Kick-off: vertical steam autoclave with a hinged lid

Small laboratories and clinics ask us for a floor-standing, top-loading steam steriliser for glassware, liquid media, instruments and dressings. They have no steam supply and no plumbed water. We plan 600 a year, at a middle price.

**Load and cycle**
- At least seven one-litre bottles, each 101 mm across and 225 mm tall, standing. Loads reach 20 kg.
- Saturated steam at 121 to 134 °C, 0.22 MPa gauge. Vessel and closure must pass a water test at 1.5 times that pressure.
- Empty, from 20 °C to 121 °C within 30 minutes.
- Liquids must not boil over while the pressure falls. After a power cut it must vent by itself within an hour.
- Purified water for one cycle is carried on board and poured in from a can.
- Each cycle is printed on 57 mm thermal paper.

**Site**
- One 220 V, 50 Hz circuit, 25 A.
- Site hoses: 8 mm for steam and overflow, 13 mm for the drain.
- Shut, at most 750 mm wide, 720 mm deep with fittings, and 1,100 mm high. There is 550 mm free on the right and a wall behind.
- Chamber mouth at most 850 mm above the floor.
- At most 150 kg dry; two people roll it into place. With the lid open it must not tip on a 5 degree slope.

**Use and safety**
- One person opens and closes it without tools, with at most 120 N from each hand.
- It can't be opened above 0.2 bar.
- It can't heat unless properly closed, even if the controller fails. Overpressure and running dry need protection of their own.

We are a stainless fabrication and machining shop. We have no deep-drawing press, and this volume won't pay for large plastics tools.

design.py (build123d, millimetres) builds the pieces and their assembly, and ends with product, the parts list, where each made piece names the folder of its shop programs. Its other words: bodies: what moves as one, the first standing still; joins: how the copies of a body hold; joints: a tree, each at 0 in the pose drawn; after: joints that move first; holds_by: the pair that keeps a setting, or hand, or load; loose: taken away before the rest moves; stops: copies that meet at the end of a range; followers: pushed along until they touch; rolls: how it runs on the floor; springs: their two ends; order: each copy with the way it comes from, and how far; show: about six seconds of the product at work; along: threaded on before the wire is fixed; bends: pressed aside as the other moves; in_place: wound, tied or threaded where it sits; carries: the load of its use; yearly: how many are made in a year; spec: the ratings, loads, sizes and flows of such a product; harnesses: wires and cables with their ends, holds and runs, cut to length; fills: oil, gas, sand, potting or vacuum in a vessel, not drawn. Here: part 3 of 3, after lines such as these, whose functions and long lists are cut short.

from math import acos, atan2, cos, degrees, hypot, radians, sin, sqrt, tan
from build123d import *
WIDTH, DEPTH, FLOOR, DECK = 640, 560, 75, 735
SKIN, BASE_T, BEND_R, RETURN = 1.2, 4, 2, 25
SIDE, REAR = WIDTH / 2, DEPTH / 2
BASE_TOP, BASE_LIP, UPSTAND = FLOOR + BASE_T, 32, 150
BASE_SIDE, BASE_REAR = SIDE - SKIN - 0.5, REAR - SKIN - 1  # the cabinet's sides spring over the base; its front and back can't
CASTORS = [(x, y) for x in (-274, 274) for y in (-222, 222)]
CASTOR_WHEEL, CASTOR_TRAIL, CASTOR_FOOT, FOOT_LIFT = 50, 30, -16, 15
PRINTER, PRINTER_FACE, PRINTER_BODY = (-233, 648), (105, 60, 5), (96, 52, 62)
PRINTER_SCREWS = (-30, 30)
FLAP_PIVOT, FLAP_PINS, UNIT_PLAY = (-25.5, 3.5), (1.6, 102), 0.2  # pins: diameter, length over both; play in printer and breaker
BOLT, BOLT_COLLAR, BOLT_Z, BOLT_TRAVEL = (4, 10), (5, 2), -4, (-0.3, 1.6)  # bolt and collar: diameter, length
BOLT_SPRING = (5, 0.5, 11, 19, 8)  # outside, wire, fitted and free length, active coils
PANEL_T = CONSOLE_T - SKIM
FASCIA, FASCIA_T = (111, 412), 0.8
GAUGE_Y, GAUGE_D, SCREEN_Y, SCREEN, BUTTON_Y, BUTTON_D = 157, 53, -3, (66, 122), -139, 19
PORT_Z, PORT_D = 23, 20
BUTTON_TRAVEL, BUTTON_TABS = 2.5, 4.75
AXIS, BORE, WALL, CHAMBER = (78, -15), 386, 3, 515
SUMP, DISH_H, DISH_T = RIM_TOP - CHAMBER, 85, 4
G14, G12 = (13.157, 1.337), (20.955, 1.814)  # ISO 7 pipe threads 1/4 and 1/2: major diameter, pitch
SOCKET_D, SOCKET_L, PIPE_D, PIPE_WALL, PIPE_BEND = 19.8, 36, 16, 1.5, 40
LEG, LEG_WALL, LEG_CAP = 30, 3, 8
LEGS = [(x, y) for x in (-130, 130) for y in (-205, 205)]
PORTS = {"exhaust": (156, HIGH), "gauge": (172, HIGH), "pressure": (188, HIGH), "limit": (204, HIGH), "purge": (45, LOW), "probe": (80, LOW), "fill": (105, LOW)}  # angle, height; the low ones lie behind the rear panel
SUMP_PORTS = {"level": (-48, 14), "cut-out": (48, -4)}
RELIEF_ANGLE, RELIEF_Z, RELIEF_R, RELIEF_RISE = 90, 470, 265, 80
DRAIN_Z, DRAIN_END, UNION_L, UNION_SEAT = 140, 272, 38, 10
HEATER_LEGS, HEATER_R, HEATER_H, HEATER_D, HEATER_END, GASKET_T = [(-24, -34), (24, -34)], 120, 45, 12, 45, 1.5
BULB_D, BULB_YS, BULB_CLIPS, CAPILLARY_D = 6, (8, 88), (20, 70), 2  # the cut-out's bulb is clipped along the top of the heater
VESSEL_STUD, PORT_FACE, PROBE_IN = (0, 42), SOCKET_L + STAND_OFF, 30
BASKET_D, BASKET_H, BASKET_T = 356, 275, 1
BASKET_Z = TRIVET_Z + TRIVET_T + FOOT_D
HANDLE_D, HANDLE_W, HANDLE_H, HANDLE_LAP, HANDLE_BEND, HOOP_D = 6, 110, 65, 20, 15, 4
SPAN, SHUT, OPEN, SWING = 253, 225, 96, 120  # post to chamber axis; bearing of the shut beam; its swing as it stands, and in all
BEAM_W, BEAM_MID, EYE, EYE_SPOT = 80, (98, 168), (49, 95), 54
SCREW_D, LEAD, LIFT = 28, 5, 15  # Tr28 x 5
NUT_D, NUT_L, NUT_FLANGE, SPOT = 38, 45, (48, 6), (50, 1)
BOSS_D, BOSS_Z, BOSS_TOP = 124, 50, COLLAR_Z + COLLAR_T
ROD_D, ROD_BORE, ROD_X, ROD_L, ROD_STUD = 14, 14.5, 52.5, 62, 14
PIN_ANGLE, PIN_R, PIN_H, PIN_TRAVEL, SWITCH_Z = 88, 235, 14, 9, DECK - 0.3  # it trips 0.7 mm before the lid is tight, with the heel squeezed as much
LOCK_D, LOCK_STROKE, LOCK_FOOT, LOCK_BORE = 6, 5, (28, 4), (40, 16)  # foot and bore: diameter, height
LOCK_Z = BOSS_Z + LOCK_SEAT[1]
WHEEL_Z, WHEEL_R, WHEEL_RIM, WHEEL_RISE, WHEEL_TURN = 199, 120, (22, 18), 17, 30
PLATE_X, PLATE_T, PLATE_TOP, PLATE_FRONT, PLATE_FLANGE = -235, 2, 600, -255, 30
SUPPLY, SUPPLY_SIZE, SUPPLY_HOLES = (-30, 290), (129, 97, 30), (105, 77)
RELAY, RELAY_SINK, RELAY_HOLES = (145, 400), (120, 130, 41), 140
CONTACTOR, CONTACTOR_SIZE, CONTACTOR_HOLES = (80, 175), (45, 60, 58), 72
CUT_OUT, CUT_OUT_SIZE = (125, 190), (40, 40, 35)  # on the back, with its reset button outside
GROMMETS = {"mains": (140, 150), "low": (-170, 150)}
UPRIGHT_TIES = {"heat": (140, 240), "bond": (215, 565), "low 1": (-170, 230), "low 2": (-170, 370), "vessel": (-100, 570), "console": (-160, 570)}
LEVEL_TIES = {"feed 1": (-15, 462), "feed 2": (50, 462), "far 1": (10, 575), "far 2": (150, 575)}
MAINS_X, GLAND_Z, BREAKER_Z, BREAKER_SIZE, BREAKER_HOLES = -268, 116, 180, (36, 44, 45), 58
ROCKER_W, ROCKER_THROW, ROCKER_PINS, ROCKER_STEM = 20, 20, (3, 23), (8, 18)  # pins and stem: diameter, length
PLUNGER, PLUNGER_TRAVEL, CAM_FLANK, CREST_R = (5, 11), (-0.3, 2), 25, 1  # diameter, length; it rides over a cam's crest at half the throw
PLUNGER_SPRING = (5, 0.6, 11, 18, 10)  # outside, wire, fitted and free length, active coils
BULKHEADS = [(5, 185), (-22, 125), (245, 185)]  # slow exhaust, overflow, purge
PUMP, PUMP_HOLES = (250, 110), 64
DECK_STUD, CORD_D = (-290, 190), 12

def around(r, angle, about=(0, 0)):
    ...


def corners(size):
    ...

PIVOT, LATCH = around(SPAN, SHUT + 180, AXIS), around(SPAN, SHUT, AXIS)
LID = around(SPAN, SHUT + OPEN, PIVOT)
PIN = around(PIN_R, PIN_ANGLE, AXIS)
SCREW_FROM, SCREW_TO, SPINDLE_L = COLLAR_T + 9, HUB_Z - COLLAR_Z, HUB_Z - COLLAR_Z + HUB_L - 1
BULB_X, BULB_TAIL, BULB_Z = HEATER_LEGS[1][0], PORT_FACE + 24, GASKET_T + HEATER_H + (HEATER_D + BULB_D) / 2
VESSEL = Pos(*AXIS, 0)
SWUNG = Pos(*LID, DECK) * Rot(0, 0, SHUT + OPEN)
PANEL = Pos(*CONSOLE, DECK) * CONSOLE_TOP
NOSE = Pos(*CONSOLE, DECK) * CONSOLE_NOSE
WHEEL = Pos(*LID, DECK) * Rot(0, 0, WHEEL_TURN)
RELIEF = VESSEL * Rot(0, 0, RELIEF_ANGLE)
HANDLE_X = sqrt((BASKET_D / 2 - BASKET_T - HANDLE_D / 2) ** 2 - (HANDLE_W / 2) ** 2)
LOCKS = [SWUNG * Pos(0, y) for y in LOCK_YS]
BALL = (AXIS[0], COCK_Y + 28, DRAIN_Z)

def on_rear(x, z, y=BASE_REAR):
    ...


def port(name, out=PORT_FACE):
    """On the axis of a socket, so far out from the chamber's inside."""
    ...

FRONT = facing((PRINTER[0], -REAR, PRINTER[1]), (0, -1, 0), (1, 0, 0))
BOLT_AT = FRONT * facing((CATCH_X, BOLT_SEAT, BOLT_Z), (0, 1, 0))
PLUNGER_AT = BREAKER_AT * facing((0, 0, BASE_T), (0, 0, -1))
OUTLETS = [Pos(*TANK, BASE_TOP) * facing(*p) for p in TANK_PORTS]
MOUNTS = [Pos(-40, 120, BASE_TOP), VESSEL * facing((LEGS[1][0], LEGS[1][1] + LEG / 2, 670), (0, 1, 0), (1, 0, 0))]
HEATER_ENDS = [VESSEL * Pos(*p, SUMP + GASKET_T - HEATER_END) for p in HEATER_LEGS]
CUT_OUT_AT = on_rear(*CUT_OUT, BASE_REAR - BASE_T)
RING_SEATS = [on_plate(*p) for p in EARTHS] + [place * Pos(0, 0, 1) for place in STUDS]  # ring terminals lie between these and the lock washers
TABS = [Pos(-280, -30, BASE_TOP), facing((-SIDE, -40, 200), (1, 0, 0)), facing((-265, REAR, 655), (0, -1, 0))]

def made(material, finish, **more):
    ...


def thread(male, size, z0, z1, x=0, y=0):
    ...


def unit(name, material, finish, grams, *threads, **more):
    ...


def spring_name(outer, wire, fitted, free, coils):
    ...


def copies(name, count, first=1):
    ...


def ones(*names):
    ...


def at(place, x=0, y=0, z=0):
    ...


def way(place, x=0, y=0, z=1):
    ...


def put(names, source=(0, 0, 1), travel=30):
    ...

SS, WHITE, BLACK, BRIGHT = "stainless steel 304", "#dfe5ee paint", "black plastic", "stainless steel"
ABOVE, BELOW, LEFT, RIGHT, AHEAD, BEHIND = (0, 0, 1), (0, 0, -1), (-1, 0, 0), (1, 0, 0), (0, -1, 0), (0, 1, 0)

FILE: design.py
MADE = {
    "Base": made("mild steel S235", WHITE), "Leg": made("mild steel S235", WHITE), "Leg cap": made("mild steel S235", WHITE),
    "Cabinet": made("steel DC01", WHITE), "Deck": made("steel DC01", WHITE), "Service panel": made("steel DC01", WHITE), "Rear panel": made("steel DC01", WHITE),
    "Electrics plate": made("galvanised steel DX51D", "zinc steel"), "Printer clamp": made("galvanised steel DX51D", "zinc steel"), "Tank": made("HDPE", "white plastic"), "Filler": made("ABS", "#cdd3d6 plastic"),
    "Console": made("ABS V0", "#dfe5ee plastic"), "Cleat": made("ABS", "#dfe5ee plastic"), "Fascia": made("aluminium 5052-H32", "#c9a273 paint"),
    "Rim": made(SS, BRIGHT), "Header": made(SS, BRIGHT), "Shell": made(SS, BRIGHT), "Bottom": made(SS, BRIGHT), "Lug": made(SS, BRIGHT),
    "Socket": made(SS, BRIGHT, threads=[thread(False, G14, SOCKET_L, SOCKET_L - 13)]), "Pipe socket": made(SS, BRIGHT, threads=[thread(False, G12, UNION_L, UNION_L - 16)]),
    "Drain pipe": made(SS, BRIGHT), "Relief pipe": made(SS, BRIGHT), "Discharge pipe": made(SS, BRIGHT), "Rim seal": made("silicone", "black rubber"), "Post seal": made("silicone", "#dfe5ee rubber"),
    "Floor plate": made(SS, BRIGHT), "Basket floor": made(SS, BRIGHT), "Basket wall": made(SS, BRIGHT), "Basket hoop": made(SS, BRIGHT), "Basket foot": made(SS, BRIGHT), "Basket handle": made(SS, BRIGHT),
    "Latch post": made("steel C45", "#948a7e nickel"), "Pivot post": made("steel C45", "#948a7e nickel"), "Pivot cap": made("structural steel S355", "zinc steel"),
    "Beam": made("structural steel S355", "#6b6156 nickel"),
    "Spindle nut": made("bronze CuSn12", "bronze", threads=[thread(False, (SCREW_D, LEAD), -NUT_FLANGE[1], NUT_L)]),
    "Spindle": made("alloy steel 42CrMo4", "blackened steel", threads=[thread(True, (SCREW_D, LEAD), SCREW_FROM, SCREW_TO)]),
    "Lid boss": made(SS, BRIGHT, threads=[thread(False, (10, 1.5), BOSS_TOP, BOSS_TOP - ROD_STUD - 2, x) for x in (-ROD_X, ROD_X)]),
    "Guide rod": made(SS, BRIGHT, threads=[thread(True, (10, 1.5), -4, -ROD_STUD)]),
    "Lid dome": made(SS, BRIGHT), "Lid ring": made(SS, BRIGHT), "Switch tab": made(SS, BRIGHT), "Lid seal": made("silicone", "#b5452f rubber"),
    "Thrust washer": made("phosphor bronze", "bronze"), "Retainer": made("phosphor bronze", "bronze"), "Lock rod": made(SS, BRIGHT),
    "Lock diaphragm": made("silicone", "#b5452f rubber"), "Lock cover": made(SS, BRIGHT), "Lock spring": made(SS, BRIGHT),
    "Shroud": made("PC", "#dfe5ee plastic"), "Wheel hub": made("free-cutting steel 11SMnPb30", "blackened steel"), "Handwheel": made("bakelite", "#5c5e62 plastic"),
    "Controller board": made("FR4", "green"),
}
STANDARD = {  # the cap screw is of class 10.9, at 200 N m; thread-locker goes on it, the guide rods, the nut key and the retainer, wheel, shroud and pump screws
    "STUD M5x16": ["Plate stud"], "TAPPING 4.2x13": ["Plate screw"], "TAPPING 4.2x9.5": ["Relay screw", "Panel screw", "Console screw"],
    "ISO7045 M4x8": ["Pump screw", "Foot screw", "Cabinet screw"], "ISO2338 5x16": ["Post dowel"], "ISO7045 M3x8": ["Board screw", "Breaker screw"],
    "ISO7045 M3x4": ["Supply screw"], "ISO7045 M4x12": ["Printer screw"], "ISO4762 M8x30": ["Leg screw"], "ISO4017 M16x35": ["Cap screw"], "ISO2338 4x20": ["Cap pin"], "ISO7380 M5x16": ["Retainer screw"],
    "ISO7380 M5x25": ["Long shroud screw"], "ISO7380 M5x20": ["Short shroud screw"], "ISO7380 M8x16": ["Wheel screw"], "ISO7040 M12": ["Castor nut"], "ISO4032 M24": ["Post nut"],
    "ISO4032 M5": ["Terminal nut"], "ISO4035 M16x1.5": ["Heater nut"], "ISO4035 M14x1.5": ["Bulkhead nut"], "ISO7089 M24": ["Post washer"], "STANDOFF M3x12": ["Standoff"],
}
CASTOR, GAUGE, COCK = "levelling castor 50, M12 stem, 125 kg", "panel steam gauge 50, -0.1 to 0.5 MPa, with ring nut and brazed-on capillary", "stainless ball valve R1/2 with 13 mm hose tail, 180 C"
PRINT_UNIT = "panel thermal printer 57 mm, 24 V 15 W; flap latch on a " + spring_name(*BOLT_SPRING)
BREAKER = "panel circuit breaker 2-pole 25 A 250 V with rocker switch; plunger on a " + spring_name(*PLUNGER_SPRING)
BUTTON, LID_SWITCH = "panel push button 19 mm, momentary, flush, 5 A", "panel plunger limit switch M12, 9 mm travel, trips at 6, 24 V 2 A, 150 C"
G14_MALE, G12_MALE = thread(True, G14, 0, -12), thread(True, G12, 0, -14)
BOUGHT = {
    "Castor": unit(CASTOR, "aluminium", "#b3b0a8 paint", 330, thread(True, (12, 1.75), FLOOR, FLOOR + 20)), "Castor foot": unit(CASTOR, "PA6", BLACK, 110), "Castor wheel": unit(CASTOR, "PA6", BLACK, 50),
    "Heater": unit("sheathed immersion heater 220 V 4500 W, M16 glands, vulcanised ends with silicone leads, IP67", "stainless steel 316", BRIGHT, 750, *(thread(True, (16, 1.5), 0, -20, *p) for p in HEATER_LEGS)),
    "Heater gasket": unit("bonded seal M16, 16.7 x 24 x 1.5, stainless ring with EPDM lip", "stainless steel 316", BRIGHT, 2),
    "Jacket": unit("foil-faced glass wool mat 20 mm, 400 C", "glass wool felt", "aluminium", 500), "Strap": unit("stainless band clamp 12 x 0.5", SS, BRIGHT, 65, flexible=True),
    "Exhaust valve": unit("steam solenoid valve 2/2 R1/4, normally open, orifice 1.5, 24 V 8 W, 180 C", SS, BLACK, 260, G14_MALE),  # slow: half an hour, for liquids and in a power cut
    "Purge valve": unit("steam solenoid valve 2/2 R1/4, normally closed, orifice 4, 24 V 8 W, 180 C", SS, BLACK, 260, G14_MALE),  # air from under the load, and the fast exhaust
    "Gauge fitting": unit("compression fitting R1/4 for 3 mm capillary", SS, BRIGHT, 30, G14_MALE), "Pressure switch": unit("pressure limit switch R1/4, opens at 0.24 MPa, 24 V 2 A, 150 C", SS, BRIGHT, 70, G14_MALE),

    "Pressure transmitter": unit("pressure transmitter R1/4, 0 to 6 bar abs, 5 V, 150 C", SS, BRIGHT, 80, G14_MALE), "Temperature probe": unit("Pt1000 temperature probe R1/4, class A, 200 C", SS, BRIGHT, 40, G14_MALE),
    "Check valve": unit("elbow check valve R1/4 for 8 mm tube, opens at 1.2 bar, 180 C", SS, BRIGHT, 55, G14_MALE), "Level electrode": unit("water level sensor electrode R1/4, PTFE sleeved, 5 V", SS, BRIGHT, 35, G14_MALE),
    "Cut-out": unit("hand-reset capillary thermal cut-out thermostat, 170 C, 250 V 30 A, sealed head with leads", "PBT-GF30 V0", BLACK, 90, thread(True, (10, 1), 0, 12)), "Cut-out nut": unit("panel nut M10x1", "brass", "nickel", 2, thread(False, (10, 1), 0, 3)),
    "Cut-out bulb": unit("bulb 6 x 80 on its 2 mm capillary, sold with the cut-out", "stainless steel 316", BRIGHT, 12), "Capillary gland": unit("split packing gland R1/4 for a 2 mm capillary", SS, BRIGHT, 25, G14_MALE),
    "Bulb clip": unit("stainless band clip 5 x 0.4", SS, BRIGHT, 1, flexible=True), "Safety valve": unit("steam safety valve R1/2, set to 0.25 MPa, test ring, compression outlet for 16 mm pipe", SS, BRIGHT, 290, G12_MALE),
    "Drain cock": unit(COCK, "stainless steel 316", BRIGHT, 190, G12_MALE), "Drain handle": unit(COCK, "stainless steel 316", "red paint", 40),
    "Bulkhead fitting": unit("bulkhead fitting M14x1.5, 8 mm tube to 8 mm hose tail", SS, BRIGHT, 40, thread(True, (14, 1.5), 0, -24)),
    "Pump": unit("diaphragm fill pump 24 V 20 W, 1.5 l/min, 4 bar", "PP", BLACK, 420),
    "Tank strap": unit("rubber tension strap 20 x 2", "rubber EPDM", "black rubber", 24), "Tank outlet": unit("push-in tank grommet for a 16 mm hole and 8 mm tube", "rubber EPDM", "black rubber", 2),
    "Filler grommet": unit("rubber grommet for a 20 mm hole, 20 x 15, 3 mm panel", "rubber EPDM", "black rubber", 1.5), "Tank sensor": unit("capacitive water level sensor, rod 8 x 535, 5 V", "PP", "white plastic", 60),
    "Tie mount": unit("self-adhesive cable tie mount 19 x 19", "PA6", "white plastic", 0.7),
    "Grommet": unit("rubber grommet for a 25 mm hole, 25 x 16, 2 mm panel", "rubber", "black rubber", 3),
    "Power supply": unit("enclosed power supply 24 V 108 W with input fuse, 129 x 97 x 30", "aluminium", "aluminium", 340, *(thread(False, (3, 0.5), 0, 4, *p) for p in corners(SUPPLY_HOLES))),
    "Heater relay": unit("solid state relay 40 A 250 V on heat sink 1.3 K/W, control 24 V", "aluminium", "aluminium", 900),
    "Contactor": unit("contactor 2-pole 32 A 250 V, coil 24 V DC 2 W, shrouded terminals, screw fixing", "PBT-GF30 V0", "grey plastic", 190),
    "Vessel stud": unit("weld stud M5 x 16, ISO 13918 PT, A2", SS, BRIGHT, 2, thread(True, (5, 0.8), 2, 16)), "Deck stud": unit("weld stud M5 x 16, ISO 13918 PT, steel 4.8", "mild steel S235", "copper", 2, thread(True, (5, 0.8), 2, 16)),
    "Lock washer": unit("toothed lock washer DIN 6798 A M5", SS, BRIGHT, 0.25), "Earth tab": unit("weld-on earth tab 6.3 x 0.8", "steel DC01", "nickel", 0.8),
    "Breaker": unit(BREAKER, "PBT-GF30 V0", BLACK, 110, *(thread(False, (3, 0.5), 0, -5, 0, s * BREAKER_HOLES / 2) for s in (-1, 1))), "Breaker rocker": unit(BREAKER, "PBT-GF30 V0", "red plastic", 4),
    "Rocker plunger": unit(BREAKER, "acetal (POM)", "white plastic", 0.3), "Rocker spring": unit(BREAKER, "stainless spring steel 301", BRIGHT, 0.4),
    "Cord gland": unit("cable gland M20 with strain relief", "PA6", BLACK, 12, thread(True, (20, 1.5), 0, -10)), "Gland nut": unit("gland locknut M20", "PA6", BLACK, 2, thread(False, (20, 1.5), 0, 6)),
    "Printer": unit(PRINT_UNIT, "ABS", "#a9aeb4 plastic", 190, *(thread(False, (4, 0.7), -PRINTER_BODY[2], 10 - PRINTER_BODY[2], x) for x in PRINTER_SCREWS)), "Printer flap": unit(PRINT_UNIT, "ABS", "#969ca3 plastic", 15),
    "Flap latch bolt": unit(PRINT_UNIT, "acetal (POM)", "white plastic", 0.2), "Flap latch spring": unit(PRINT_UNIT, "stainless spring steel 301", BRIGHT, 0.2),
    "Gauge": unit(GAUGE, SS, "chrome", 110, thread(True, (GAUGE_D, 1.5), 0, -20)), "Gauge dial": unit(GAUGE, "aluminium", "white paint", 5), "Gauge pointer": unit(GAUGE, "aluminium", "black paint", 0.3),
    "Gauge glass": unit(GAUGE, "glass", "clear", 9), "Gauge ring": unit("gauge ring nut M53x1.5", "PA6", BLACK, 8, thread(False, (GAUGE_D, 1.5), 0, -8)),
    "Console gasket": unit("self-adhesive closed-cell foam tape 3 x 2", "foam", "black rubber", 1),
    "Touch screen": unit("5 inch colour touch display with serial port and USB host, 24 V 3 W", "glass", "#333336 plastic", 160),
    "Button": unit(BUTTON, SS, BRIGHT, 21.6, thread(True, (BUTTON_D, 1), 0, -16)), "Button cap": unit(BUTTON, SS, "#62666b paint", 3.6), "Button nut": unit("panel nut M19x1", "brass", "nickel", 3, thread(False, (BUTTON_D, 1), 0, 3)),
    "Data port": unit("panel USB-A socket M20", "PA6", BLACK, 12, thread(True, (PORT_D, 1), 0, -22)), "Port gasket": unit("flat sealing washer M20, 1 mm", "rubber NBR", "black rubber", 0.2), "Port nut": unit("panel nut M20x1", "PA6", BLACK, 1, thread(False, (PORT_D, 1), 0, 4)),
    "Lid switch": unit(LID_SWITCH, "PBT-GF30 V0", "nickel", 45, thread(True, (12, 1), 3.5, -12)), "Lid switch pin": unit(LID_SWITCH, SS, BRIGHT, 3), "Switch nut": unit("panel nut M12x1", "brass", "nickel", 2.7, thread(False, (12, 1), 0, 3)),
    "Stop pin": unit("hardened dowel pin 10 m6 x 30, steel, ISO 8734", "bearing steel 100Cr6", "steel", 18.5),
    "Nut key": unit("dog point set screw ISO 4028 M8 x 20", "alloy steel 42CrMo4", "blackened steel", 6, thread(True, (8, 1.25), 4, 20)), "Lock screw": {"bought": "ISO4762 M4x10", "material": "stainless steel 316", "finish": BRIGHT},
    "Pivot bush": unit("flanged sintered bush 40 x 46 x 20, flange 52 x 3", "sintered bronze SINT-A50, oil-soaked", "bronze", 63),
    "Long spacer": unit("silicone spacer 14 x 7 x 10.5", "silicone", "black rubber", 2), "Short spacer": unit("silicone spacer 14 x 7 x 6.3", "silicone", "black rubber", 0.9),
    "Long sleeve": unit("spacer tube 7 x 5.2 x 14.6", SS, BRIGHT, 2.3), "Short sleeve": unit("spacer tube 7 x 5.2 x 10.3", SS, BRIGHT, 1.4),
    "Shroud washer": unit("silicone washer 12 x 7 x 1.5", "silicone", "white rubber", 0.13), "Wheel washer": unit("heavy washer DIN 6340 8.4 x 23 x 4", "steel C45", "blackened steel", 11),
}

SOCKETS = dict(zip((*PORTS, *SUMP_PORTS), copies("Socket", 9)))
FITTED = dict(zip(SOCKETS, ones("Exhaust valve", "Gauge fitting", "Pressure transmitter", "Pressure switch", "Purge valve", "Temperature probe", "Check valve", "Level electrode", "Capillary gland")))
TURNS, WHEEL_AT = 360 * LIFT / LEAD, at(WHEEL, WHEEL_R - WHEEL_RIM[0] / 2, 0, WHEEL_Z + WHEEL_RISE + WHEEL_RIM[1] / 2)
SPOKE_AT = at(WHEEL * Rot(0, 0, 45), 72, 0, WHEEL_Z + WHEEL_RISE)
ACROSS, BAR, CLOSED = way(SWUNG, 0, 1, 0), 2.2, {"swing": OPEN, "wheel": TURNS}
BUSHES = [[bush, "Pivot post-1"] for bush in copies("Pivot bush", 2)]
SEALING = [["Lid seal-1", "Rim-1"], ["Spindle-1", "Spindle nut-1"], ["Spindle-1", "Thrust washer-1"]]
LATCHING, CLICKING = ["Flap latch bolt-1", "Printer flap-1"], ["Rocker plunger-1", "Breaker-1"]


def act(name, joint, start, stop, grip, place, by, curve):
    return {"act": name, "joint": joint, "from": start, "to": stop, "grip": grip, "at": place, "hold": "Base-1", "by": by, "curve": curve, "source": "worked"}


# ---- Wiring and hoses
def end(on, by, place, out, **more):
    return {"on": f"{on}-1" if "-" not in on[-2:] else on, "by": by, "at": place if isinstance(place, list) else at(place), "out": list(out), **more}


def bay(y, z, out=30):
    """A point in the electrics bay, so far off the plate."""
    return [PLATE_X - out, y, z]


def ties(*names, out=4):
    return {name: {"tie": "Electrics plate-1", "at": bay(*{**UPRIGHT_TIES, **LEVEL_TIES}[name], out), "along": ABOVE if name in UPRIGHT_TIES else BEHIND} for name in names}


def mount_tie(k, out):
    return {"tie": f"Tie mount-{k + 1}", "at": at(MOUNTS[k], z=out), "along": RIGHT}


def floor_tape(x, y, along=RIGHT):
    return {"by": "tape", "on": "Base-1", "at": [x, y, BASE_TOP + 3], "along": along}


def earth(k, out):
    return end(f"Plate stud-{k + 1}", "ring M5", RING_SEATS[k], out, row=LEFT)


def tab(k):
    return end(f"Earth tab-{k + 1}", "spade 6.3", at(TABS[k], z=3), way(TABS[k]))


def plug(ref):
    return {"board": "Controller board-1", "ref": ref}


def lead(name, out):
    """The wires that come with the unit in a socket."""
    return end(FITTED[name], "lead", port(name, PORT_FACE + out), way(port(name)), pitch=2)


def through(name):
    return [bay(*GROMMETS[name], out) for out in (14, -14)]


def wire(net, a, b, size, colour, amps=0.01):
    return [net, a, b, f"{size} {colour}", amps]


def hose(name, d, a, b, *run):
    return {"name": name, "after": "Plate screw-2" if d > 6 else "Cabinet screw-4", "ends": {"a": a, "b": b}, "runs": [["a", *run, "b"]], "cables": [{"kind": "PTFE hose" if d > 6 else "stainless capillary tube", "d": d, "from": "a", "to": "b"}]}


HEAVY, LIGHT, FINE, EARTHED = "4 mm2 silicone", "1.5 mm2", "AWG22 silicone", "green-yellow"
HEAT_A, BREAKER_BACK = 20.5, BASE_REAR - BASE_T - BREAKER_SIZE[2]
SUPPLY_END, RELAY_OUT, CONTACTOR_OUT = SUPPLY[0] + SUPPLY_SIZE[0] / 2, 55, 45
HARNESSES = [
    {"name": "Mains cord", "after": "Plate screw-2",
     "ends": {"wall": {"by": "open", "at": [MAINS_X, REAR + 150, 40], "out": AHEAD}, "strip": {"by": "strip", "at": [MAINS_X, BREAKER_BACK - 5, GLAND_Z], "along": AHEAD},
              "breaker": end("Breaker", "ferrule", [MAINS_X, BREAKER_BACK, BREAKER_Z - 13], AHEAD, row=RIGHT, pitch=16), "earth": earth(0, BELOW)},
     "holds": {"gland": {"by": "Cord gland-1", "at": [MAINS_X, BASE_REAR + 9, GLAND_Z], "along": BEHIND}},
     "runs": [["wall", 175, "gland", 63, "strip"], ["strip", 100, [MAINS_X, 190, 140], "breaker"], ["strip", 195, [MAINS_X + 22, 180, 150], bay(215, 215, 8), "earth"]],
     "cables": [{"kind": "3x4 mains cable", "d": CORD_D, "from": "wall", "to": "strip", "cores": [["L", "1", "1", "brown", 21], ["N", "2", "2", "blue", 21], ["PE", "3", "3", EARTHED, 0]]}],
     "wires": [wire("L", "strip.1", "breaker.1", "4 mm2", "brown", 21), wire("N", "strip.2", "breaker.2", "4 mm2", "blue", 21), wire("PE", "strip.3", "earth.1", "4 mm2", EARTHED, 0)]},
    {"name": "Mains feed", "after": "Plate screw-2",
     "ends": {"breaker": end("Breaker", "ferrule", [MAINS_X, BREAKER_BACK, BREAKER_Z + 13], AHEAD, row=RIGHT, pitch=16),
              "line": end("Contactor", "ferrule", bay(CONTACTOR[0], CONTACTOR[1] + CONTACTOR_SIZE[1] / 2, CONTACTOR_OUT), ABOVE, row=BEHIND, pitch=18),
              "supply": end("Power supply", "ferrule", bay(SUPPLY_END, SUPPLY[1] - 30, 10), BEHIND, row=ABOVE, pitch=9.5)},
     "runs": [["breaker", 220, bay(185, 205, 45), bay(150, 255, 58), bay(100, 255, 55), "line"], ["line", 105, bay(80, 250, 35), bay(68, 262, 14), "supply"]],
     "wires": [wire("L", "breaker.1", "line.1", HEAVY, "brown", 21), wire("N", "breaker.2", "line.2", HEAVY, "blue", 21), wire("L", "line.1", "supply.1", HEAVY, "brown", 0.5), wire("N", "line.2", "supply.2", HEAVY, "blue", 0.5)]},
    {"name": "Heater", "after": "Plate screw-2",
     "ends": {"load": end("Contactor", "ferrule", bay(CONTACTOR[0], CONTACTOR[1] - CONTACTOR_SIZE[1] / 2, CONTACTOR_OUT), BELOW, row=BEHIND, pitch=18),
              "relay": end("Heater relay", "ferrule", bay(RELAY[0], RELAY[1] - 30, RELAY_OUT), BELOW, row=BEHIND, pitch=26),
              "supply": end("Power supply", "ferrule", bay(SUPPLY_END, SUPPLY[1] - 15.5, 10), BEHIND),
              "earth": earth(1, AHEAD), "vessel": end("Vessel stud", "ring M5", RING_SEATS[4], LEFT, row=BELOW),
              "cut-out": end("Cut-out", "lead", at(CUT_OUT_AT, 12, 8, -CUT_OUT_SIZE[2]), AHEAD), "heater": end("Heater", "lead", HEATER_ENDS[0], BELOW)},
     "holds": {**ties("heat", out=7), "floor": mount_tie(0, 10)},
     "runs": [["load", 215, bay(90, 108, 45), bay(118, 125, 50), bay(120, 185, 40), "heat"], ["relay", 185, "heat"], ["earth", 135, bay(170, 300, 8), "heat"], ["earth", 200, bay(165, 312, 14), bay(100, 285, 20), "supply"],
              {"via": ["heat", 345, bay(140, 180, 35), *through("mains"), [-140, 122, 135], "floor"], "cover": "ties"},
              ["floor", 235, [10, 100, 120], [20, 40, 205], "vessel"], ["floor", 305, [70, 125, 100], [112, 150, 130], [113, 195, 190], "cut-out"], ["floor", 285, [30, 80, 95], [54, -10, 105], [54, -48, 145], "heater"]],
     "wires": [wire("L held", "load.1", "relay.2", HEAVY, "brown", HEAT_A), wire("L switched", "relay.1", "cut-out.1", HEAVY, "black", HEAT_A), wire("N held", "load.2", "heater.1", HEAVY, "blue", HEAT_A),
               wire("PE", "earth.1", "vessel.1", HEAVY, EARTHED, 0), wire("PE", "earth.1", "supply.1", LIGHT, EARTHED, 0)]},
    {"name": "Cut-out link", "after": "Plate screw-2",
     "ends": {"cut-out": end("Cut-out", "lead", at(CUT_OUT_AT, -12, 8, -CUT_OUT_SIZE[2]), AHEAD), "heater": end("Heater", "lead", HEATER_ENDS[1], BELOW)},
     "runs": [["cut-out", 380, [150, 130, 185], [155, -10, 150], [120, -50, 135], "heater"]], "wires": [wire("L heater", "cut-out.1", "heater.1", HEAVY, "black", HEAT_A)]},
    # the two panel leads are pushed on last, as each panel is closed
    {"name": "Upper bond", "after": "Cabinet screw-4",
     "ends": {"earth": earth(2, ABOVE), "deck": end("Deck stud", "ring M5", RING_SEATS[5], BEHIND, row=BELOW), "panel": tab(2)}, "holds": ties("bond"),
     "runs": [["earth", 61, "bond", 205, bay(240, 690, 45), "deck"], ["bond", 215, bay(180, 630, 20), bay(215, 675, 25), "panel"]],
     "wires": [wire("PE", "earth.1", name, "2.5 mm2", EARTHED, 0) for name in ("deck.1", "panel.1")]},
    {"name": "Lower bond", "after": "Cabinet screw-4", "ends": {"earth": earth(3, AHEAD), "base": tab(0), "panel": tab(1)},
     "runs": [["earth", 125, bay(-20, 150, 30), "base"], ["earth", 230, bay(-70, 165, 15), bay(-75, 200, 25), "panel"]],
     "wires": [wire("PE", "earth.1", name, "2.5 mm2", EARTHED, 0) for name in ("base.1", "panel.1")]},
    # SAFE is 24 V that has passed lid switch and pressure switch; it feeds the contactor's coil and the relay's drive, whatever the processor does
    {"name": "Board feed", "after": "Plate screw-2",
     "ends": {"board": plug("J1"), "supply": end("Power supply", "ferrule", bay(SUPPLY_END, SUPPLY[1] + 22, 10), BEHIND, row=ABOVE, pitch=9.5),
              "relay": end("Heater relay", "ferrule", bay(RELAY[0], RELAY[1] + 30, RELAY_OUT), ABOVE, row=BEHIND, pitch=24),
              "coil": end("Contactor", "ferrule", bay(CONTACTOR[0] - CONTACTOR_SIZE[0] / 2, CONTACTOR[1] + 15, CONTACTOR_OUT), AHEAD, row=ABOVE, pitch=10)}, "holds": ties("feed 1", "feed 2", out=3),
     "runs": [["board", 105, bay(-65, 462, 42), "feed 1", 70, "feed 2", 180, bay(85, 500, 30), bay(130, 485, 55), "relay"], ["feed 2", 195, bay(75, 430, 10), bay(72, 325, 10), "supply"],
              ["feed 2", 350, bay(70, 440, 25), bay(20, 350, 42), bay(10, 220, 45), "coil"]],
     "wires": [wire("VIN", "board.1", "supply.2", FINE, "red", 2.5), wire("GND", "board.2", "supply.1", FINE, "black", 2.5), wire("SAFE", "board.3", "relay.1", FINE, "orange"), wire("HEAT", "board.4", "relay.2", FINE, "white"),
               wire("SAFE", "board.5", "coil.1", FINE, "orange", 0.1), wire("COIL", "board.6", "coil.2", FINE, "blue", 0.1)]},
    {"name": "Pump and level", "after": "Plate screw-2",
     "ends": {"board": plug("J2"), "pump": end("Pump", "lead", [PUMP[0], PUMP[1] - 55, BASE_TOP + 25], AHEAD, pitch=4), "level": lead("level", 18), "purge": lead("purge", 68), "probe": lead("probe", 30)},
     "holds": {**ties("low 1", "low 2", out=3), "floor": floor_tape(-90, -140), "far floor": floor_tape(180, -90), "side": floor_tape(302, 130, BEHIND),
               "leg": {"by": "tape", "on": "Leg-4", "at": at(VESSEL, LEGS[3][0], LEGS[3][1] + LEG / 2 + 3, 270), "along": ABOVE}},
     "runs": [["board", 105, bay(-162, 420, 42), "low 2", 145, "low 1"],
              {"via": ["low 1", 285, bay(-170, 170, 26), *through("low"), [-165, -155, 110], "floor", 285, "far floor", 310, [290, -40, 84], "side", 275, [300, 185, 125], [215, 212, 200], "leg"], "cover": "ties"},
              ["far floor", 190, [245, -30, 95], "pump"], ["floor", 255, [-20, -100, 90], [25, -10, 120], "level"],
              ["leg", 205, [235, 225, 335], [300, 240, 335], "purge"], ["leg", 210, [190, 214, 335], [152, 228, 362], [132, 262, 358], "probe"]],
     "wires": [wire("+24V", "board.1", "pump.1", FINE, "red", 0.85), wire("PUMP", "board.2", "pump.2", FINE, "blue", 0.85), wire("LEVEL", "board.3", "level.1", FINE, "white"), wire("GND", "board.4", "level.2", FINE, "black"),
               wire("+24V", "board.5", "purge.1", FINE, "red", 0.35), wire("PURGE", "board.6", "purge.2", FINE, "violet", 0.35), wire("PROBE", "board.7", "probe.1", FINE, "yellow"), wire("PROBE_RET", "board.8", "probe.2", FINE, "black")]},
    {"name": "Vessel and lid", "after": "Cabinet screw-4",
     "ends": {"board": plug("J3"), "valve": lead("exhaust", 68), "limit": lead("limit", 38), "pressure": lead("pressure", 52), "lid": end("Lid switch", "lead", [PIN[0] - 24.5, PIN[1], SWITCH_Z - 28], LEFT, pitch=3),
              "tank": end("Tank sensor", "lead", [v + s for v, s in zip(at(OUTLETS[2]), (-9, 0, 11))], LEFT, pitch=2)},
     "holds": {**ties("vessel", "far 1", "far 2"), "leg": mount_tie(1, 7)},
     "runs": [["board", 100, bay(-100, 525, 42), "vessel", 165, bay(-115, 630, 5), [-205, -142, 650], "limit"], ["vessel", 135, bay(-75, 635, 10), "pressure"],
              ["vessel", 160, bay(-75, 610, 20), bay(-35, 580, 10), "far 1", 145, "far 2", 185, bay(185, 610, 8), bay(140, 648, 5), "valve"], ["far 2", 325, bay(200, 600, 20), [-215, 240, 655], [-140, 235, 665], "leg", 130, "lid"],
              ["far 2", 190, bay(185, 600, 12), [-215, 180, 645], "tank"]],
     "wires": [wire("+24V", "board.1", "valve.1", FINE, "red", 0.35), wire("VALVE", "board.2", "valve.2", FINE, "blue", 0.35),
               wire("+5V", "board.3", "pressure.1", FINE, "pink"), wire("PRESSURE", "board.4", "pressure.2", FINE, "yellow"), wire("GND", "board.5", "pressure.3", FINE, "black"),
               wire("+24V", "board.6", "lid.1", FINE, "red", 0.1), wire("LID", "lid.2", "limit.1", FINE, "grey", 0.1), wire("SAFE", "limit.2", "board.7", FINE, "orange", 0.1),
               wire("+5V", "board.8", "tank.1", FINE, "pink"), wire("TANK", "board.9", "tank.2", FINE, "white"), wire("GND", "board.10", "tank.3", FINE, "black")]},
    {"name": "Console", "after": "Cabinet screw-4",
     "ends": {"board": plug("J4"), "screen": end("Touch screen", "JST XH 4", at(PANEL, 0, SCREEN_Y - 40, -PANEL_T - 14), way(PANEL, z=-1), row=RIGHT),
              "button": end("Button", "solder", at(PANEL, BUTTON_TABS / 2, BUTTON_Y, FASCIA_T - 37), way(PANEL, z=-1), row=RIGHT, pitch=BUTTON_TABS), "printer": end("Printer", "JST XH 3", at(FRONT, -25, -20, -PRINTER_BODY[2]), BEHIND, row=RIGHT)},
     "holds": ties("console"),
     "runs": [["board", 100, bay(-160, 525, 42), "console"], {"via": ["console", 215, bay(-125, 680, 20), "screen"], "cover": "ties"}, ["console", 195, bay(-180, 680, 20), "button"], ["console", 105, bay(-172, 615, 15), "printer"]],
     "wires": [wire("+24V", "board.1", "screen.1", FINE, "red", 0.13), wire("GND", "board.2", "screen.4", FINE, "black", 0.13), wire("TX", "board.3", "screen.2", FINE, "yellow"), wire("RX", "board.4", "screen.3", FINE, "white"),
               wire("BUTTON", "board.5", "button.1", FINE, "grey"), wire("GND", "board.6", "button.2", FINE, "black"),
               wire("+24V", "board.7", "printer.1", FINE, "red", 0.63), wire("GND", "board.8", "printer.2", FINE, "black", 0.63), wire("PRINT", "board.9", "printer.3", FINE, "violet")]},
    {"name": "Data", "after": "Port nut-1",
     "ends": {"port": end("Data port", "lead", at(NOSE, z=-21.2), way(NOSE, z=-1)), "screen": end("Touch screen", "JST PH 4", at(PANEL, 24, SCREEN_Y - SCREEN[1] / 2 - 8, -PANEL_T - 8), way(PANEL, 0, -1, 0), row=RIGHT)},
     "runs": [["port", 130, at(PANEL, 24, BUTTON_Y, -17), "screen"]], "cables": [{"kind": "USB cable", "d": 3.5, "from": "port", "to": "screen", "amps": 0.2}]},
    hose("Suction", 8, end("Tank outlet", "fitting", at(OUTLETS[0], z=3), RIGHT), end("Pump", "fitting", [PUMP[0], PUMP[1] + 71, BASE_TOP + 25], BEHIND), 355, [100, 222, 104], [215, 226, 104]),
    hose("Fill", 8, end("Pump", "fitting", [PUMP[0], PUMP[1] - 40, BASE_TOP + 63], ABOVE), end("Check valve", "fitting", at(port("fill"), 33, 0, 16), BELOW), 390, [235, 90, 205], [150, 175, 232], [50, 220, 240]),
    hose("Exhaust", 8, end("Exhaust valve", "fitting", at(port("exhaust"), 33, 0, 16), BELOW), end("Bulkhead fitting", "fitting", at(on_rear(*BULKHEADS[0]), z=-24), AHEAD), 630, [-148, 90, 400], [-100, 105, 240], [-5, 160, 188]),
    hose("Purge", 8, end("Purge valve", "fitting", at(port("purge"), 33, 0, 16), BELOW), end("Bulkhead fitting-3", "fitting", at(on_rear(*BULKHEADS[2]), z=-24), AHEAD), 195, [250, 170, 205]),
    hose("Cut-out capillary", CAPILLARY_D, end("Cut-out bulb", "fitting", port("cut-out", BULB_TAIL), BELOW), end("Cut-out", "fitting", at(CUT_OUT_AT, 0, -12, -CUT_OUT_SIZE[2]), AHEAD), 295, [127, 15, 130], [128, 130, 160]),
    hose("Overflow", 8, end("Tank outlet-2", "fitting", at(OUTLETS[1], z=3), RIGHT), end("Bulkhead fitting-2", "fitting", at(on_rear(*BULKHEADS[1]), z=-24), AHEAD), 555, [-15, 222, 550], [-20, 222, 300], [-22, 205, 170]),
    hose("Gauge line", 3, end("Gauge fitting", "fitting", port("gauge", PORT_FACE + 22), way(port("gauge"))), end("Gauge", "fitting", at(PANEL, 0, GAUGE_Y, FASCIA_T - 55), way(PANEL, z=-1)), 185, [-240, 50, 655]),
]

product = {
    "name": "Vertical steam autoclave, 60 litres",
    "yearly": 600,
    "pieces": {**{name: {"folder": name.lower().replace(" ", "_"), **piece} for name, piece in MADE.items()}, **{name: {"bought": size} for size, names in STANDARD.items() for name in names}, **BOUGHT},
    "bodies": {
        "frame": ["Base-1"],
        "beam": ones("Beam", "Stop pin", "Spindle nut", "Nut key", "Shroud") + copies("Shroud washer", 4) + [c for name in ("Pivot bush", "Long spacer", "Short spacer", "Long sleeve", "Short sleeve", "Long shroud screw", "Short shroud screw") for c in copies(name, 2)],
        "spindle": ones("Spindle", "Wheel hub", "Handwheel", "Wheel washer", "Wheel screw"),
        "lid": ones("Lid boss", "Lid dome", "Lid ring", "Lid seal", "Switch tab", "Thrust washer", "Retainer", "Lock cover") + copies("Lock spring", 2) + copies("Lock diaphragm", 2) + copies("Lock screw", 8) + copies("Retainer screw", 4) + copies("Guide rod", 2),
        **{f"lock rod {k}": [f"Lock rod-{k}"] for k in (1, 2)}, "switch pin": ["Lid switch pin-1"], "button": ["Button cap-1"], "pointer": ["Gauge pointer-1"], "ball": ["Drain handle-1"], "flap": ["Printer flap-1"], "rocker": ones("Breaker rocker", "Rocker spring"),
        "bolt": ["Flap latch bolt-1"], "plunger": ["Rocker plunger-1"],
        "basket": ones("Basket floor", "Basket foot", "Basket wall", "Basket hoop") + copies("Basket handle", 2),
        **{f"castor {k}": [f"Castor wheel-{k}"] for k in range(1, 5)}, **{f"foot {k}": [f"Castor foot-{k}"] for k in range(1, 5)},
    },
    "joins": [  # the frame is MIG-welded, the stainless pieces are TIG-welded, the studs are stud-welded and the earth tabs spot-welded
        *([f"Leg-{k}", other, "weld"] for k in range(1, 5) for other in ("Base-1", f"Leg cap-{k}")),
        ["Header-1", "Rim-1", "weld"], ["Shell-1", "Rim-1", "weld"], ["Bottom-1", "Shell-1", "weld"],
        *([socket, "Shell-1" if name in PORTS else "Bottom-1", "weld"] for name, socket in SOCKETS.items()), *([lug, "Shell-1", "weld"] for lug in copies("Lug", 3)),
        ["Drain pipe-1", "Bottom-1", "weld"], ["Relief pipe-1", "Shell-1", "weld"], ["Pipe socket-1", "Drain pipe-1", "weld"], ["Pipe socket-2", "Relief pipe-1", "weld"],
        ["Deck-1", "Cabinet-1", "weld"], ["Vessel stud-1", "Bottom-1", "weld"], ["Deck stud-1", "Deck-1", "weld"], *([tab, on, "weld"] for tab, on in zip(copies("Earth tab", 3), ones("Base", "Service panel", "Rear panel"))),
        ["Lid boss-1", "Lid dome-1", "weld"], ["Lid ring-1", "Lid dome-1", "weld"], ["Switch tab-1", "Lid ring-1", "weld"],
        ["Discharge pipe-1", "Safety valve-1", "crimp"], ["Cut-out bulb-1", "Capillary gland-1", "crimp"],  # by the ferrules of their compression nuts
        *([clip, name, "clamp"] for clip in copies("Bulb clip", 2) for name in ("Heater-1", "Cut-out bulb-1")),
        ["Basket wall-1", "Basket floor-1", "weld"], ["Basket foot-1", "Basket floor-1", "weld"], ["Basket hoop-1", "Basket wall-1", "weld"], *([handle, "Basket wall-1", "weld"] for handle in copies("Basket handle", 2)),
        ["Gauge glass-1", "Gauge-1", "press"], *([strap, "Jacket-1", "clamp"] for strap in copies("Strap", 2)),
        *([name, "Beam-1", "press"] for name in ["Spindle nut-1", "Stop pin-1", *copies("Pivot bush", 2)]), *([name, "Pivot cap-1", "press"] for name in copies("Cap pin", 2)),
        ["Lid seal-1", "Lid ring-1", "snap"], *([name, "Header-1", "press"] for name in copies("Post dowel", 2)),
        # studs and standoffs are self-clinching, and drawn without their flush heads
        *([name, "Electrics plate-1", "press"] for name in copies("Standoff", 4) + copies("Plate stud", 4)), *([name, "Electrics plate-1", "snap"] for name in copies("Grommet", 2)),
        *([name, "Console-1", "glue"] for name in ["Fascia-1", "Touch screen-1", "Console gasket-1", *copies("Cleat", 2)]), ["Tie mount-1", "Base-1", "glue"], ["Tie mount-2", "Leg-2", "glue"], ["Filler-1", "Deck-1", "glue"],
        *([name, "Tank-1", "snap"] for name in [*copies("Tank outlet", 3), "Filler grommet-1"]), ["Tank sensor-1", "Tank outlet-3", "press"], *([strap, name, "clamp"] for strap in copies("Tank strap", 2) for name in ("Tank-1", "Leg-2")),
        ["Handwheel-1", "Wheel hub-1", "overmould"], *(["Floor plate-1", lug, "rests"] for lug in copies("Lug", 3)),
    ],
    "joints": [
        {"name": "swing", "type": "hinge", "on": "frame", "moves": "beam", "at": [*PIVOT, DECK + EYE[0]], "axis": [0, 0, -1], "range": [OPEN - SWING, OPEN], "holds_by": "hand"},
        # the wheel turns at any swing, and is tightened about a quarter turn past this range while the beam rises through its play
        {"name": "wheel", "type": "screw", "on": "beam", "moves": "spindle", "at": [*LID, DECK + BEAM_MID[0]], "axis": [0, 0, -1], "pitch": LEAD, "range": [0, TURNS], "after": {"swing": OPEN}},
        {"name": "lid", "type": "slide", "on": "beam", "moves": "lid", "at": [*LID, DECK + BEAM_MID[0]], "axis": [0, 0, -1], "range": [0, LIFT]},
        *({"name": f"lock {k}", "type": "slide", "on": "lid", "moves": f"lock rod {k}", "at": at(lock, z=LOCK_Z), "axis": [0, 0, 1], "range": [0, LOCK_STROKE], "after": CLOSED, "holds_by": "load"} for k, lock in enumerate(LOCKS, 1)),
        {"name": "lid switch", "type": "slide", "on": "frame", "moves": "switch pin", "at": [*PIN, DECK], "axis": [0, 0, -1], "range": [0, PIN_TRAVEL]},
        {"name": "button", "type": "slide", "on": "frame", "moves": "button", "at": at(PANEL, 0, BUTTON_Y), "axis": way(PANEL, z=-1), "range": [0, BUTTON_TRAVEL]},
        {"name": "gauge", "type": "hinge", "on": "frame", "moves": "pointer", "at": at(PANEL, 0, GAUGE_Y), "axis": way(PANEL, z=-1), "range": [-45, 225], "holds_by": "load"},
        {"name": "drain", "type": "hinge", "on": "frame", "moves": "ball", "at": list(BALL), "axis": [0, 0, 1], "range": [0, 90], "holds_by": ["Drain handle-1", "Drain cock-1"]},
        {"name": "paper flap", "type": "hinge", "on": "frame", "moves": "flap", "at": at(FRONT, 0, *FLAP_PIVOT), "axis": [1, 0, 0], "range": [0, 80], "holds_by": LATCHING},
        {"name": "flap latch", "type": "slide", "on": "frame", "moves": "bolt", "at": at(BOLT_AT, z=BOLT_SPRING[2]), "axis": way(BOLT_AT, z=-1), "range": list(BOLT_TRAVEL)},
        {"name": "breaker", "type": "hinge", "on": "frame", "moves": "rocker", "at": [MAINS_X, BASE_REAR, BREAKER_Z], "axis": [1, 0, 0], "range": [0, ROCKER_THROW], "holds_by": CLICKING},
        {"name": "rocker plunger", "type": "slide", "on": "rocker", "moves": "plunger", "at": at(PLUNGER_AT, z=PLUNGER_SPRING[2]), "axis": way(PLUNGER_AT, z=-1), "range": list(PLUNGER_TRAVEL)},
        {"name": "basket", "type": "slide", "on": "frame", "moves": "basket", "at": [*AXIS, BASKET_Z], "axis": [0, 0, 1], "range": [0, 660], "after": {"swing": OPEN - SWING}, "loose": True},
        *({"name": f"castor {k}", "type": "hinge", "on": "frame", "moves": f"castor {k}", "at": [x, y + CASTOR_TRAIL + 14, CASTOR_WHEEL / 2], "axis": [1, 0, 0]} for k, (x, y) in enumerate(CASTORS, 1)),
        # each castor also swivels on its stem, and its foot goes down by a thread
        *({"name": f"foot {k}", "type": "slide", "on": "frame", "moves": f"foot {k}", "at": [x, y + CASTOR_FOOT, FOOT_LIFT], "axis": [0, 0, -1], "range": [0, FOOT_LIFT], "holds_by": [f"Castor foot-{k}", f"Castor-{k}"]} for k, (x, y) in enumerate(CASTORS, 1)),
    ],
    "stops": [
        {"joint": "swing", "at": OPEN - SWING, "between": ["Stop pin-1", "Pivot cap-1"]}, {"joint": "swing", "at": OPEN, "between": ["Beam-1", "Latch post-1"]},
        {"joint": "lid", "at": 0, "between": ["Retainer-1", "Spindle nut-1"]}, {"joint": "basket", "at": 0, "between": ["Basket foot-1", "Floor plate-1"]},
        *({"joint": f"lock {k}", "at": LOCK_STROKE, "between": [f"Lock rod-{k}", "Lid boss-1"]} for k in (1, 2)),
        *({"joint": f"lock {k}", "at": 0, "between": [f"Lock rod-{k}", f"Lock diaphragm-{k}"]} for k in (1, 2)),
        {"joint": "paper flap", "at": 0, "between": ["Printer flap-1", "Printer-1"]}, {"joint": "flap latch", "at": BOLT_TRAVEL[0], "between": ["Flap latch bolt-1", "Printer-1"]},
        *({"joint": "breaker", "at": angle, "between": ["Breaker rocker-1", "Breaker-1"]} for angle in (0, ROCKER_THROW)),
    ],
    # the lid hangs on the collar until it meets the rim, and is then pressed down through the thrust washer
    "followers": [{"joint": "lid", "between": ["Retainer-1", "Spindle-1"], "toward": 1}, {"joint": "lid switch", "between": ["Lid switch pin-1", "Switch tab-1"], "toward": -1},
                  {"joint": "flap latch", "between": LATCHING, "toward": -1}, {"joint": "rocker plunger", "between": CLICKING, "toward": -1}],
    "bends": [["Lid seal-1", "Rim-1"]],  # its lip folds up on the rim
    "springs": [*({"copy": f"Lock spring-{k}", "from": [f"lock rod {k}", at(lock, z=LOCK_Z + LOCK_FOOT[1])], "to": ["lid", at(lock, z=BOSS_Z + LOCK_BORE[1])]} for k, lock in enumerate(LOCKS, 1)),
                {"copy": "Flap latch spring-1", "from": ["frame", at(BOLT_AT)], "to": ["bolt", at(BOLT_AT, z=BOLT_SPRING[2])]},
                {"copy": "Rocker spring-1", "from": ["rocker", at(PLUNGER_AT)], "to": ["plunger", at(PLUNGER_AT, z=PLUNGER_SPRING[2])]}],
    "rolls": {"along": [0, 1, 0], "wheels": [[f"castor {k}", f"Castor wheel-{k}"] for k in range(1, 5)]},
    "harnesses": HARNESSES,
    "carries": [{"on": ["Basket floor-1"], "newtons": 200}],
    "fills": [{"in": "Bottom-1", "of": "water", "litres": 5}, {"in": "Tank-1", "of": "water", "litres": 6.5}],

    "spec": {
        "size": [None, None, 970], "grams": 110000, "volts": 220, "watts": 4600, "hot": {"Heater-1": 150}, "bar": BAR, "range_c": [5, 134], "meets": ["water", "autoclave"],
        # the chamber's pieces; tank and filler meet only cold water
        "wetted": ones("Rim", "Shell", "Bottom", "Socket", "Lug", "Drain pipe", "Relief pipe", "Pipe socket", "Lid ring", "Lid dome", "Lid boss", "Lid seal", "Lock diaphragm", "Lock cover", "Floor plate", "Basket floor", "Basket foot", "Basket wall", "Basket hoop", "Basket handle"),
        "mates": [["Pipe socket-1", "G1/2"], ["Socket-1", "G1/4"]],
        "loads": [{"in": "Shell-1", "bar": BAR}, {"on": "Lid boss-1", "newtons": 25700, "way": ABOVE}, {"joint": "wheel", "newton_metres": 20}],
        "work": [{"drive": "wheel", "by": "arm", "out": "lid", "travel": LIFT, "newtons": 3000}],
        "flows": [{"of": "water", "bar": BAR, "in": at(VESSEL, z=SUMP - 10), "out": [AXIS[0], DRAIN_END + 70, DRAIN_Z], "open": {**CLOSED, "drain": 90}, "shut": {**CLOSED, "drain": 0}, "bore": 9}],
        "acts": [
            act("lift", "basket", 0, 450, "Basket handle-1", at(VESSEL, -HANDLE_X, 0, BASKET_Z + BASKET_H - HANDLE_LAP + HANDLE_H), ["weight"], [[0, 34], [450, 34]]),
            act("swing the lid shut", "swing", 0, OPEN, "Handwheel-1", WHEEL_AT, BUSHES, [[0, 26], [3, 20], [OPEN - 1, 20], [OPEN, 30]]),
            act("tighten the wheel", "wheel", 0, TURNS, "Handwheel-1", SPOKE_AT, SEALING, [[0, 300], [500, 350], [865, 400], [980, 2000], [TURNS, 18000]]),
            act("key press", "button", 0, BUTTON_TRAVEL, "Button cap-1", at(PANEL, 0, BUTTON_Y, FASCIA_T + 2.3), ["the bought button's own spring"], [[0, 2], [BUTTON_TRAVEL, 4]]),
            act("unscrew the wheel", "wheel", TURNS, 0, "Handwheel-1", SPOKE_AT, SEALING, [[TURNS, 12000], [980, 1500], [865, 900], [0, 900]]),
            act("swing the lid open", "swing", OPEN, OPEN - SWING, "Handwheel-1", WHEEL_AT, BUSHES, [[OPEN, 26], [OPEN - 3, 20], [OPEN - SWING + 1, 20], [OPEN - SWING, 30]]),
            act("open the drain cock", "drain", 0, 90, "Drain handle-1", [BALL[0] + 16, BALL[1], BALL[2] + 23], ["the bought valve's seats"], [[0, 900], [10, 600], [90, 600]]),
            act("open the paper flap", "paper flap", 0, 80, "Printer flap-1", at(FRONT, 0, PRINTER_FACE[1] / 2 - 15, PRINTER_FACE[2] + 4), ["Flap latch spring-1", LATCHING], [[0, 6.2], [2, 6], [3, 2.3], [4, -0.2], [6, -4.2], [7.4, -4], [7.6, 0], [80, -0.1]]),
            act("switch on", "breaker", 0, ROCKER_THROW, "Breaker rocker-1", [MAINS_X, BASE_REAR + 7, BREAKER_Z + 11], ["Rocker spring-1", CLICKING], [[0, 14.7], [5, 12.7], [8, 5.7], [11, 0], [15, -6.6], [ROCKER_THROW, -7.4]]),
        ],
    },
    "order": [
        {"put": ["Base-1"]}, put("Earth tab-1"), put(copies("Leg", 4)), put(copies("Leg cap", 4)), put("Tie mount-1"), put("Tie mount-2", BEHIND),
        put("Tank-1", ABOVE, 160), put(copies("Tank outlet", 2), RIGHT, 50), put(["Tank outlet-3", "Filler grommet-1"]), put("Tank sensor-1", ABOVE, 550), {"put": copies("Tank strap", 2), "in_place": "wound"},
        *(put([f"Castor-{k}", f"Castor foot-{k}", f"Castor wheel-{k}"], BELOW) for k in range(1, 5)), put(copies("Castor nut", 4)), put("Pump-1"), put(copies("Pump screw", 2), ABOVE, 60),
        {"put": ["Cut-out-1"], "path": [[0, -20, 0], [0, 0, 500]]}, put("Cut-out nut-1", BEHIND),
        {"group": "vessel", "steps": [
            {"put": ["Rim-1"]}, put("Header-1", BELOW, 50), put("Shell-1", BELOW), put(copies("Lug", 3), BELOW), put("Bottom-1", BELOW),
            *(put(socket, way(port(name))) for name, socket in SOCKETS.items()),
            put("Drain pipe-1", BELOW), put("Pipe socket-1", BEHIND), put("Relief pipe-1", way(RELIEF, 1, 0, 0)), put("Pipe socket-2", ABOVE, 20), put("Vessel stud-1", BELOW),
            put(copies("Heater gasket", 2), ABOVE, 540), put("Heater-1", ABOVE, 570), put(copies("Heater nut", 2), BELOW, 45),
            {"put": ["Jacket-1"], "in_place": "wound"}, {"put": copies("Strap", 2), "in_place": "wound"},
            *(put(name, way(port(key)), 120) for key, name in FITTED.items()),
            # the bulb is fed in through its socket, and its capillary is then bent by hand
            put("Cut-out bulb-1", ABOVE, 600), {"put": copies("Bulb clip", 2), "in_place": "wound"},
            put(copies("Post dowel", 2)), put(ones("Latch post", "Pivot post"), ABOVE, 80),
            *({"put": [f"{name}-{k}"], "path": [[0, 0, -35], [*around(120, angle), 0]]} for name in ("Post washer", "Post nut") for k, angle in ((1, SHUT), (2, SHUT + 180))),
            {"put": ["Safety valve-1"], "path": [[0, 0, 20], [*around(80, RELIEF_ANGLE), 0]]}, put("Discharge pipe-1", RIGHT, 25)]},
        put("@vessel", ABOVE, 650), put(copies("Leg screw", 4), ABOVE, 40), put(ones("Drain cock", "Drain handle"), BEHIND),
        put(copies("Bulkhead fitting", 3), BEHIND), put(copies("Bulkhead nut", 3), AHEAD),
        put("Cord gland-1", BEHIND), {"put": ["Gland nut-1"], "path": [[0, -15, 0], [0, 0, 150]]}, put(ones("Breaker", "Breaker rocker", "Rocker spring", "Rocker plunger"), AHEAD), put(copies("Breaker screw", 2), BEHIND),
        {"group": "electrics", "steps": [
            {"put": ["Electrics plate-1"]}, put(copies("Plate stud", 4) + copies("Standoff", 4), RIGHT), put(copies("Grommet", 2), LEFT),
            put("Controller board-1", LEFT), put(copies("Board screw", 4), LEFT), put("Power supply-1", LEFT), put(copies("Supply screw", 4), RIGHT),
            put(ones("Heater relay", "Contactor"), LEFT), put(copies("Relay screw", 4), LEFT)]},
        put("@electrics", ABOVE, 700), put(copies("Foot screw", 3)), put(copies("Plate screw", 2), BEHIND),
        *(step for name in ("Lock washer", "Terminal nut") for step in (put(f"{name}-5", BELOW, 20), put(copies(name, 2), LEFT))),
        {"group": "console", "steps": [
            {"put": ["Console-1"]}, put("Fascia-1"), put("Touch screen-1", way(PANEL, z=-1), 60),
            put(ones("Gauge", "Gauge dial", "Gauge pointer", "Gauge glass"), way(PANEL), 70), put("Gauge ring-1", way(PANEL, z=-1), 70),
            put(ones("Button", "Button cap"), way(PANEL), 40), put("Button nut-1", way(PANEL, z=-1), 50),
            put("Port gasket-1", way(NOSE)), put("Data port-1", way(NOSE)), put("Port nut-1", way(NOSE, z=-1), 20), put(copies("Cleat", 2), BELOW), put("Console gasket-1", BELOW)]},
        {"group": "cabinet", "steps": [
            {"put": ["Cabinet-1"]}, put("Deck-1"), put("Deck stud-1", BELOW), put("@console"), put(copies("Console screw", 4), BELOW),
            {"group": "lid switch", "steps": [{"put": ones("Lid switch", "Lid switch pin")}, put("Switch nut-2")]}, put("@lid switch", BELOW), put("Switch nut-1"),
            put(ones("Printer", "Printer flap", "Flap latch spring", "Flap latch bolt"), AHEAD, 80), put("Printer clamp-1", BEHIND, 70), put(copies("Printer screw", 2), BEHIND)]},
        put("Rim seal-1"), put(copies("Post seal", 2), ABOVE, 130), put("@cabinet", ABOVE, 800), put(copies("Cabinet screw", 2), LEFT), put(copies("Cabinet screw", 2, 3), RIGHT),
        *(step for name in ("Lock washer", "Terminal nut") for step in (put(copies(name, 2, 3), LEFT, 120), {"put": [f"{name}-6"], "path": [[0, 0, -40], [0, 110, 0]]})),
        put("Filler-1", ABOVE, 120), put("Floor plate-1", ABOVE, 450),
        {"group": "basket", "steps": [{"put": ["Basket floor-1"]}, put("Basket foot-1", BELOW), put("Basket wall-1"), put("Basket hoop-1"), put(copies("Basket handle", 2))]}, put("@basket", ABOVE, 450),
        {"group": "lid", "steps": [
            {"put": ["Lid dome-1"]}, put("Lid ring-1", BELOW), put("Lid boss-1"), put("Switch tab-1", BELOW),
            *(put(copies(name, 2), BELOW) for name in ("Lock spring", "Lock rod", "Lock diaphragm")), put("Lock cover-1", BELOW), put(copies("Lock screw", 8), BELOW),
            put("Lid seal-1", BELOW), put("Thrust washer-1"), put("Spindle-1"), put("Retainer-1", ABOVE, 140), put(copies("Retainer screw", 4)), put(copies("Guide rod", 2))]},
        {"group": "beam", "steps": [
            {"put": ["Beam-1"]}, put("Spindle nut-1", BELOW, 60), put("Nut key-1", ACROSS), put("Pivot bush-1", BELOW), put("Pivot bush-2"), put("Stop pin-1"), put("@lid", BELOW, 180)]},
        put("@beam", ABOVE, 120), put("Pivot cap-1"), put(copies("Cap pin", 2)), put("Cap screw-1", ABOVE, 40),
        # a dab of sealant holds the spacers until the shroud is on
        put(copies("Long spacer", 2) + copies("Short spacer", 2), ACROSS, 15), put("Shroud-1", ABOVE, 200), put(copies("Long sleeve", 2) + copies("Short sleeve", 2), ACROSS),
        put(copies("Shroud washer", 4), ACROSS), put(copies("Long shroud screw", 2) + copies("Short shroud screw", 2), ACROSS),
        {"group": "wheel", "steps": [{"put": ["Wheel hub-1"]}, put("Handwheel-1")]}, put("@wheel", ABOVE, 40), put("Wheel washer-1"), put("Wheel screw-1"),
        {"group": "side", "steps": [{"put": ["Service panel-1"]}, put("Earth tab-2", RIGHT)]}, put("@side", LEFT), put(copies("Panel screw", 6), LEFT),
        {"group": "back", "steps": [{"put": ["Rear panel-1"]}, put("Earth tab-3", AHEAD)]}, put("@back", BEHIND), put(copies("Panel screw", 6, 7), BEHIND),
    ],
    "show": [
        {"move": {"swing": OPEN}, "seconds": 1.2}, {"move": {"wheel": TURNS}, "seconds": 1.5}, {"move": {"button": BUTTON_TRAVEL}, "seconds": 0.2}, {"move": {"button": 0}, "seconds": 0.2},
        {"move": {"gauge": 95, "lock 1": LOCK_STROKE, "lock 2": LOCK_STROKE}, "seconds": 0.7}, {"move": {"gauge": 0, "lock 1": 0, "lock 2": 0}, "seconds": 0.7},
        {"move": {"wheel": 0}, "seconds": 1.2}, {"move": {"swing": 0}, "seconds": 1.2},
    ],
}
